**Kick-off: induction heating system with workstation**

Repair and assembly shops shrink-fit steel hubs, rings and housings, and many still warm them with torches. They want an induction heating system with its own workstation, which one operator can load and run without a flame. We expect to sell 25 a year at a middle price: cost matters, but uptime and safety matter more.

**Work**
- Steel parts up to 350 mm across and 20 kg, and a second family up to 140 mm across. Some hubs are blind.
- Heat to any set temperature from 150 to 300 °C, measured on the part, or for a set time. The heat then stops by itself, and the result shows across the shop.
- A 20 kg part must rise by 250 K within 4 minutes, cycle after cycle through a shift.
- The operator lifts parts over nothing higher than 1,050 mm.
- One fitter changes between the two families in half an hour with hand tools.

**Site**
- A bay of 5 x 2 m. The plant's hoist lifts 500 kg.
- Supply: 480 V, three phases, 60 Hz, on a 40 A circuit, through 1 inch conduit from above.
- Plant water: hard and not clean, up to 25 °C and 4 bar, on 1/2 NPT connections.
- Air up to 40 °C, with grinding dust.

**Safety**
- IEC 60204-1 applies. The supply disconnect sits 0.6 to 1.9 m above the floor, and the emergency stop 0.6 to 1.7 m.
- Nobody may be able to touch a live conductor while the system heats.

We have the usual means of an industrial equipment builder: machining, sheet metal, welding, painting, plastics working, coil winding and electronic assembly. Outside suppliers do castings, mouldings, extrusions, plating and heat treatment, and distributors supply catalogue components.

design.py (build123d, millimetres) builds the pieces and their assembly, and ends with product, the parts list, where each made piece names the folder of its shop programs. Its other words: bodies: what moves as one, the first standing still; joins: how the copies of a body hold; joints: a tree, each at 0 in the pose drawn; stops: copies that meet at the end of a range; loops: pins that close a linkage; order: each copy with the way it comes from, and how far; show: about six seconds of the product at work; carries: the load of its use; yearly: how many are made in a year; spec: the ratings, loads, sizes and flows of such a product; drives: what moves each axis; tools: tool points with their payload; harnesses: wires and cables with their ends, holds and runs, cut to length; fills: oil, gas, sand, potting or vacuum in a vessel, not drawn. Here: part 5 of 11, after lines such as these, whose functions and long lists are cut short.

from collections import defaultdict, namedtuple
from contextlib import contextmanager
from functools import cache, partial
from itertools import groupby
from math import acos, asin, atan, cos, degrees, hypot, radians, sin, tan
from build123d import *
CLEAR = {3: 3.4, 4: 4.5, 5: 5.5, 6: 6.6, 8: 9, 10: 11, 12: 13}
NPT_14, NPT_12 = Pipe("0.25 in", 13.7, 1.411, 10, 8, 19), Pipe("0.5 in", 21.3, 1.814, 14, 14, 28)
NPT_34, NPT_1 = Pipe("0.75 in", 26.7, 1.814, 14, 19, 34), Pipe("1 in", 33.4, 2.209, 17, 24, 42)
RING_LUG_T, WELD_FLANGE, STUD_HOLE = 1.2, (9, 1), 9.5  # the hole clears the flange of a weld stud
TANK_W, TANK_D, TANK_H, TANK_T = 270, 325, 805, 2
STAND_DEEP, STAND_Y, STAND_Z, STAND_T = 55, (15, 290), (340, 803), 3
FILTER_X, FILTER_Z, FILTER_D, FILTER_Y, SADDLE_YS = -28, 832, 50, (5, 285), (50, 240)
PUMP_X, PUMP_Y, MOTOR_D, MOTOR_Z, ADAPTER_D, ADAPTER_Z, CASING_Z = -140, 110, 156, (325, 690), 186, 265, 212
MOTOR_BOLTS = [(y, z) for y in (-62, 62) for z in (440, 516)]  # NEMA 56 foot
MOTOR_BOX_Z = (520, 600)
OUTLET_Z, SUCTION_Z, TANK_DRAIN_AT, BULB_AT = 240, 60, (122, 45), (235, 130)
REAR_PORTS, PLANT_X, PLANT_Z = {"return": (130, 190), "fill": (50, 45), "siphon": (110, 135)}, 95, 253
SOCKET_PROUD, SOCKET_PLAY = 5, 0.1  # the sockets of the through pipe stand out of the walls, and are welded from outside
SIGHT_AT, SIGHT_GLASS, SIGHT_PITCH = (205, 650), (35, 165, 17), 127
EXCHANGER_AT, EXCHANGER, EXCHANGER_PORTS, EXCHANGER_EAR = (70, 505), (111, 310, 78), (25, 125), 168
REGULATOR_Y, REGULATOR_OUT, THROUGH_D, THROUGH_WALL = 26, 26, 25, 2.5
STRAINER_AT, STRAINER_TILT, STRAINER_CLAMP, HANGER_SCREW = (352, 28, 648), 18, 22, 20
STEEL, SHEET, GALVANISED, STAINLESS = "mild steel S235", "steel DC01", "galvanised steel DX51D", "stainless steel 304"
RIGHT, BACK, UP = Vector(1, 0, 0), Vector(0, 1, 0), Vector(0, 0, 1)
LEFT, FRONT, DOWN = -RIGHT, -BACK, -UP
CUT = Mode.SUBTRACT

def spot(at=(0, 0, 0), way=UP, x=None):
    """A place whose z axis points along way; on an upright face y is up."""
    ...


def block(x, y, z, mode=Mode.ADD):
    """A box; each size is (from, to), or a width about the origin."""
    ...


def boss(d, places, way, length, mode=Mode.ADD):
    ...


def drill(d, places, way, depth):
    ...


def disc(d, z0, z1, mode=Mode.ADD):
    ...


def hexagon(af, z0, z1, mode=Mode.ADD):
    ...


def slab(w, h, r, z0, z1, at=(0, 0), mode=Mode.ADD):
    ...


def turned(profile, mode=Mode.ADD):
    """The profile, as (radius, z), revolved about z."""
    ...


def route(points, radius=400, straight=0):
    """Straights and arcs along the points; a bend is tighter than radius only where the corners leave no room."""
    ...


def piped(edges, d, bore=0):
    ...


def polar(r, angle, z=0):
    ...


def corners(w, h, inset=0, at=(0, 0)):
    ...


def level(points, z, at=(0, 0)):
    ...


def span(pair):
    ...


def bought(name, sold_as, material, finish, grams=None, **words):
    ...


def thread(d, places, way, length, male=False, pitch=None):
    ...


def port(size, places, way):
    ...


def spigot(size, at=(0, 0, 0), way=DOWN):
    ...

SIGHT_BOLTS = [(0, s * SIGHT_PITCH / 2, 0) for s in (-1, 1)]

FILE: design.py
@bought("Sight glass", "level gauge 127 mm centres with thermometer, hollow bolts 1/2 NPT", "PC", "#c8d4d8 plastic", 190, threads=[t for at in SIGHT_BOLTS for t in spigot(NPT_12, at)])
def make_sight_glass():
    wide, long, deep = SIGHT_GLASS
    with BuildPart() as glass:
        slab(wide, long, 8, 0, deep)
        block(wide / 2, SIGHT_PITCH - 36, (deep - 3, deep), CUT)
        boss(NPT_12.d, SIGHT_BOLTS, DOWN, NPT_12.grip)
        with BuildSketch(Plane.XY.offset(deep)), GridLocations(0, SIGHT_PITCH, 1, 2):
            RegularPolygon(12, 6, major_radius=False)
        extrude(amount=6)
        drill(8, [Vector(at) + UP * 10 for at in SIGHT_BOLTS], DOWN, NPT_12.grip + 10)
        drill(6, [(0, -SIGHT_PITCH / 2, 6)], BACK, SIGHT_PITCH)
    return glass.part


@bought("Water filter", "in-line water filter 50 x 280, stainless, 1/2 NPT, with feet", STAINLESS, "#d4d0d6 paint", 900,
        threads=port(NPT_12, [(0, FILTER_Y[0], 0)], BACK) + port(NPT_12, [(0, FILTER_Y[1], 0)], FRONT) + thread(5, [(0, y, TANK_H - FILTER_Z) for y in SADDLE_YS], UP, 8))
def make_water_filter():
    with BuildPart() as housing:
        boss(FILTER_D - 6, [(0, FILTER_Y[0], 0)], BACK, span(FILTER_Y))
        boss(FILTER_D, [(0, FILTER_Y[0], 0), (0, FILTER_Y[1] - 25, 0)], BACK, 25)
        block(FILTER_D, (FILTER_Y[0] + 30, FILTER_Y[1] - 30), (TANK_H - FILTER_Z, -12))
        drill(30, [(0, FILTER_Y[0] + 20, 0)], BACK, span(FILTER_Y) - 40)
        drill(NPT_12.d, [(0, FILTER_Y[0], 0)], BACK, span(FILTER_Y))
        drill(5, [(0, y, TANK_H - FILTER_Z) for y in SADDLE_YS], UP, 8)
    return housing.part


PUMP = "close-coupled centrifugal pump with motor 0.75 kW 480 V 3450 rpm, 25 L/min at 3 bar"
PUMP_FOOT = -STAND_DEEP - PUMP_X  # from the pump's axis to its stand


@bought("Pump motor", PUMP, "steel", "#403c3e paint", 9500)
def make_pump_motor():
    r, (low, top) = MOTOR_D / 2, MOTOR_Z
    with BuildPart() as motor:
        turned([(0, low), (r - 2, low), (r - 2, top - 75), (r, top - 75), (r, top - 30), (r - 12, top - 10), (r - 35, top), (0, top)])
        block((PUMP_FOOT - 4, PUMP_FOOT), 160, (415, 541))
        block((r - 12, PUMP_FOOT), 70, (415, 541))
        block(80, (r - 12, r + 40), MOTOR_BOX_Z)  # terminal box
        drill(STUD_HOLE, [(PUMP_FOOT, y, z) for y, z in MOTOR_BOLTS], LEFT, 4)
        disc(17.05, low, top - 60, CUT)  # bearings 6203
        disc(81, low + 50, top - 110, CUT)
        with Locations((0, 0, top)), PolarLocations(28, 10):
            Box(22, 6, 6, mode=CUT)
    return motor.part


@bought("Pump casing", PUMP, STAINLESS, "#a09894 paint", 3800, threads=port(NPT_34, [(0, 0, CASING_Z - 10)], UP) + port(NPT_12, [(0, MOTOR_D / 2 + 20, OUTLET_Z)], FRONT))
def make_pump_casing():
    r = MOTOR_D / 2
    with BuildPart() as casing:
        disc(MOTOR_D, CASING_Z, ADAPTER_Z)
        fillet(casing.edges().sort_by(Axis.Z)[0], 16)
        disc(NPT_34.body + 10, CASING_Z - 10, CASING_Z)
        boss(NPT_12.body, [(0, 0, OUTLET_Z)], BACK, r + 20)
        disc(MOTOR_D - 10, OUTLET_Z - 12, ADAPTER_Z, CUT)
        disc(NPT_34.d, CASING_Z - 10, OUTLET_Z, CUT)
        drill(NPT_12.bore, [(0, 0, OUTLET_Z)], BACK, r + 20)
        drill(NPT_12.d, [(0, r + 20, OUTLET_Z)], FRONT, NPT_12.grip + 1)
        turned([(8.6, ADAPTER_Z), (MOTOR_D / 2 + 6, ADAPTER_Z), (MOTOR_D / 2 + 6, MOTOR_Z[0] - 6), (MOTOR_D / 2, MOTOR_Z[0]), (25, MOTOR_Z[0]), (25, ADAPTER_Z + 15), (8.6, ADAPTER_Z + 15)])
        boss(24, [polar(ADAPTER_D / 2 - 12, a, ADAPTER_Z) for a in range(0, 360, 45)], UP, 45)
    return casing.part


@bought("Pump rotor", PUMP, STAINLESS, "stainless", 3400)
def make_pump_rotor():
    with BuildPart() as rotor:  # armature, shaft and impeller
        disc(17, OUTLET_Z, MOTOR_Z[1] - 61)
        disc(80, MOTOR_Z[0] + 50.1, MOTOR_Z[1] - 110.1)
        disc(136, OUTLET_Z + 2, OUTLET_Z + 6)
        with PolarLocations(42, 6), Locations(Location((0, 0, OUTLET_Z - 4), (0, 0, 35))):
            Box(52, 3, 12)
    return rotor.part


EXCHANGER_MOUTHS = level(corners(2 * EXCHANGER_PORTS[0], 2 * EXCHANGER_PORTS[1]), EXCHANGER[2] + 18)


@bought("Plate exchanger", "brazed plate heat exchanger 111 x 310, 30 plates, 1/2 NPT, with feet", "stainless steel 316", "stainless", 4900, threads=port(NPT_12, EXCHANGER_MOUTHS, DOWN))
def make_plate_exchanger():
    across, along = EXCHANGER_PORTS
    with BuildPart() as exchanger:
        slab(*EXCHANGER[:2], 22, 0, EXCHANGER[2])
        block(40, 2 * EXCHANGER_EAR + 22, (0, 3))
        boss(NPT_12.body, EXCHANGER_MOUTHS, DOWN, 18)
        drill(STUD_HOLE, [(0, s * EXCHANGER_EAR, 0) for s in (-1, 1)], UP, 3)
        drill(NPT_12.d, EXCHANGER_MOUTHS, DOWN, 30)
        for s in (-1, 1):
            block((s * 2, s * (across + 18)), 2 * along + 24, (6, EXCHANGER[2] - 6), CUT)
    return exchanger.part


REGULATOR, REGULATOR_TOP = "thermostatic water valve 1/2 NPT, opens at 35 C, with capillary and bulb", 42
REGULATOR_AT = Vector(TANK_W + REGULATOR_OUT, REGULATOR_Y, PLANT_Z)
BULB_SEAT = Vector(TANK_W + NPT_12.grip + 5, *BULB_AT) - REGULATOR_AT


@bought("Temperature valve", REGULATOR, "brass", "brass", 750,
        threads=spigot(NPT_12, BULB_SEAT, LEFT) + spigot(NPT_12, (SOCKET_PROUD - REGULATOR_OUT, 0, 0), LEFT) + port(NPT_12, [(0, 0, REGULATOR_TOP)], DOWN))
def make_temperature_valve():
    with BuildPart() as valve:
        turned([(0, -26), (10, -26), (16, -18), (16, REGULATOR_TOP - 14), (0, REGULATOR_TOP - 14)])
        hexagon(NPT_12.body + 2, REGULATOR_TOP - 14, REGULATOR_TOP)
        boss(NPT_12.d, [(0, 0, 0)], LEFT, REGULATOR_OUT - SOCKET_PROUD + NPT_12.grip)
        boss(18, [(0, 0, 16)], FRONT, 45)
        boss(8, [(0, 0, 16)], FRONT, 72)
        boss(28, [(0, -72, 16)], FRONT, 10)  # adjuster
        drill(NPT_12.bore - 2, [(0, 0, 0)], LEFT, REGULATOR_OUT - SOCKET_PROUD + NPT_12.grip)
        disc(NPT_12.bore, -8, REGULATOR_TOP, CUT)
        disc(NPT_12.d, REGULATOR_TOP - NPT_12.grip - 1, REGULATOR_TOP, CUT)
        capillary()
    return valve.part


def capillary():
    """It ends in the bulb; the spare length is wound into a hank of three and a half turns."""
    hank, side, axis = Vector(50, -2, -45), Vector(1, 1, 0).normalized(), Vector(-1, 1, 0).normalized()
    start, end = DOWN * 26, BULB_SEAT + RIGHT * 8
    turns = [polar(66, 240 + 60 * k) for k in range(23)]
    points = [hank + side * (turn.X + 0.25 * turn.Y + 1.9 * k - 12) + UP * turn.Y + axis * (1.1 * k - 10) for k, turn in enumerate(turns)]
    piped(route([start, start + DOWN * 30, *points[:-1], (69, 124, 15), (44, 189, -28), end + RIGHT * 35, end]), 5)
    with BuildSketch(Plane(spot(BULB_SEAT, RIGHT))) as gland:
        RegularPolygon(12, 6, major_radius=False)
    extrude(gland.sketch, amount=8)
    boss(NPT_12.d, [BULB_SEAT], LEFT, NPT_12.grip)
    boss(12, [BULB_SEAT], LEFT, 130)


@bought("Strainer hanger", "split-ring pipe hanger 1/2 inch on a weld stem, stainless", STAINLESS, "stainless", threads=thread(5, [(-HANGER_SCREW, -1, 0)], FRONT, 5))
def make_strainer_hanger():
    with BuildPart() as hanger:
        disc(NPT_12.d + 8, -8, 8)
        boss(12, [(0, 0, 0)], RIGHT, STRAINER_AT[0] - TANK_W)
        block((-HANGER_SCREW - 6, 0), 12, 16)
        disc(NPT_12.d, -8, 8, CUT)
        block((-HANGER_SCREW - 6, 0), 2, 16, CUT)
        drill(5, [(-HANGER_SCREW, 0, 0)], FRONT, 6)
        drill(CLEAR[5], [(-HANGER_SCREW, 0, 0)], BACK, 6)
    return hanger.part


# ================================================================ fitting it together
AT, BODIES, HOLDS = defaultdict(list), defaultdict(list, frame=[]), {}
JOINS, JOINTS, STOPS, LOOPS, ORDER, HARNESSES, DUCTS = [], [], [], [], [], [], []
HAND_ROOM = 30  # travel of a piece on its way in, unless the step gives another
End = namedtuple("End", "copy place")  # a hose's end lies at place, and the hose leaves along its z
SCREW_NAMES = {"ISO4017": "Bolt", "ISO4762": "Cap screw", "ISO7045": "Pan screw", "ISO10642": "Flat screw", "ISO4026": "Set screw", "ROD": "Threaded rod"}
TAKE_UP = {"ferrule": 5, "ring": 11, "spade": 12, "solder": 1, "JST XH": 2.8, "pluggable": 10}  # from a terminal's face to where its wire is free


class Node:
    """An end of a harness, with its nets pole by pole, or a hold; a free length starts at its point, along its way."""

    def __init__(self, name, words, at, way, nets=None):
        self.name, self.words, self.at, self.way, self.nets = name.lower(), words, at, way, nets

    def ahead(self, length):
        return self.at + self.way * length
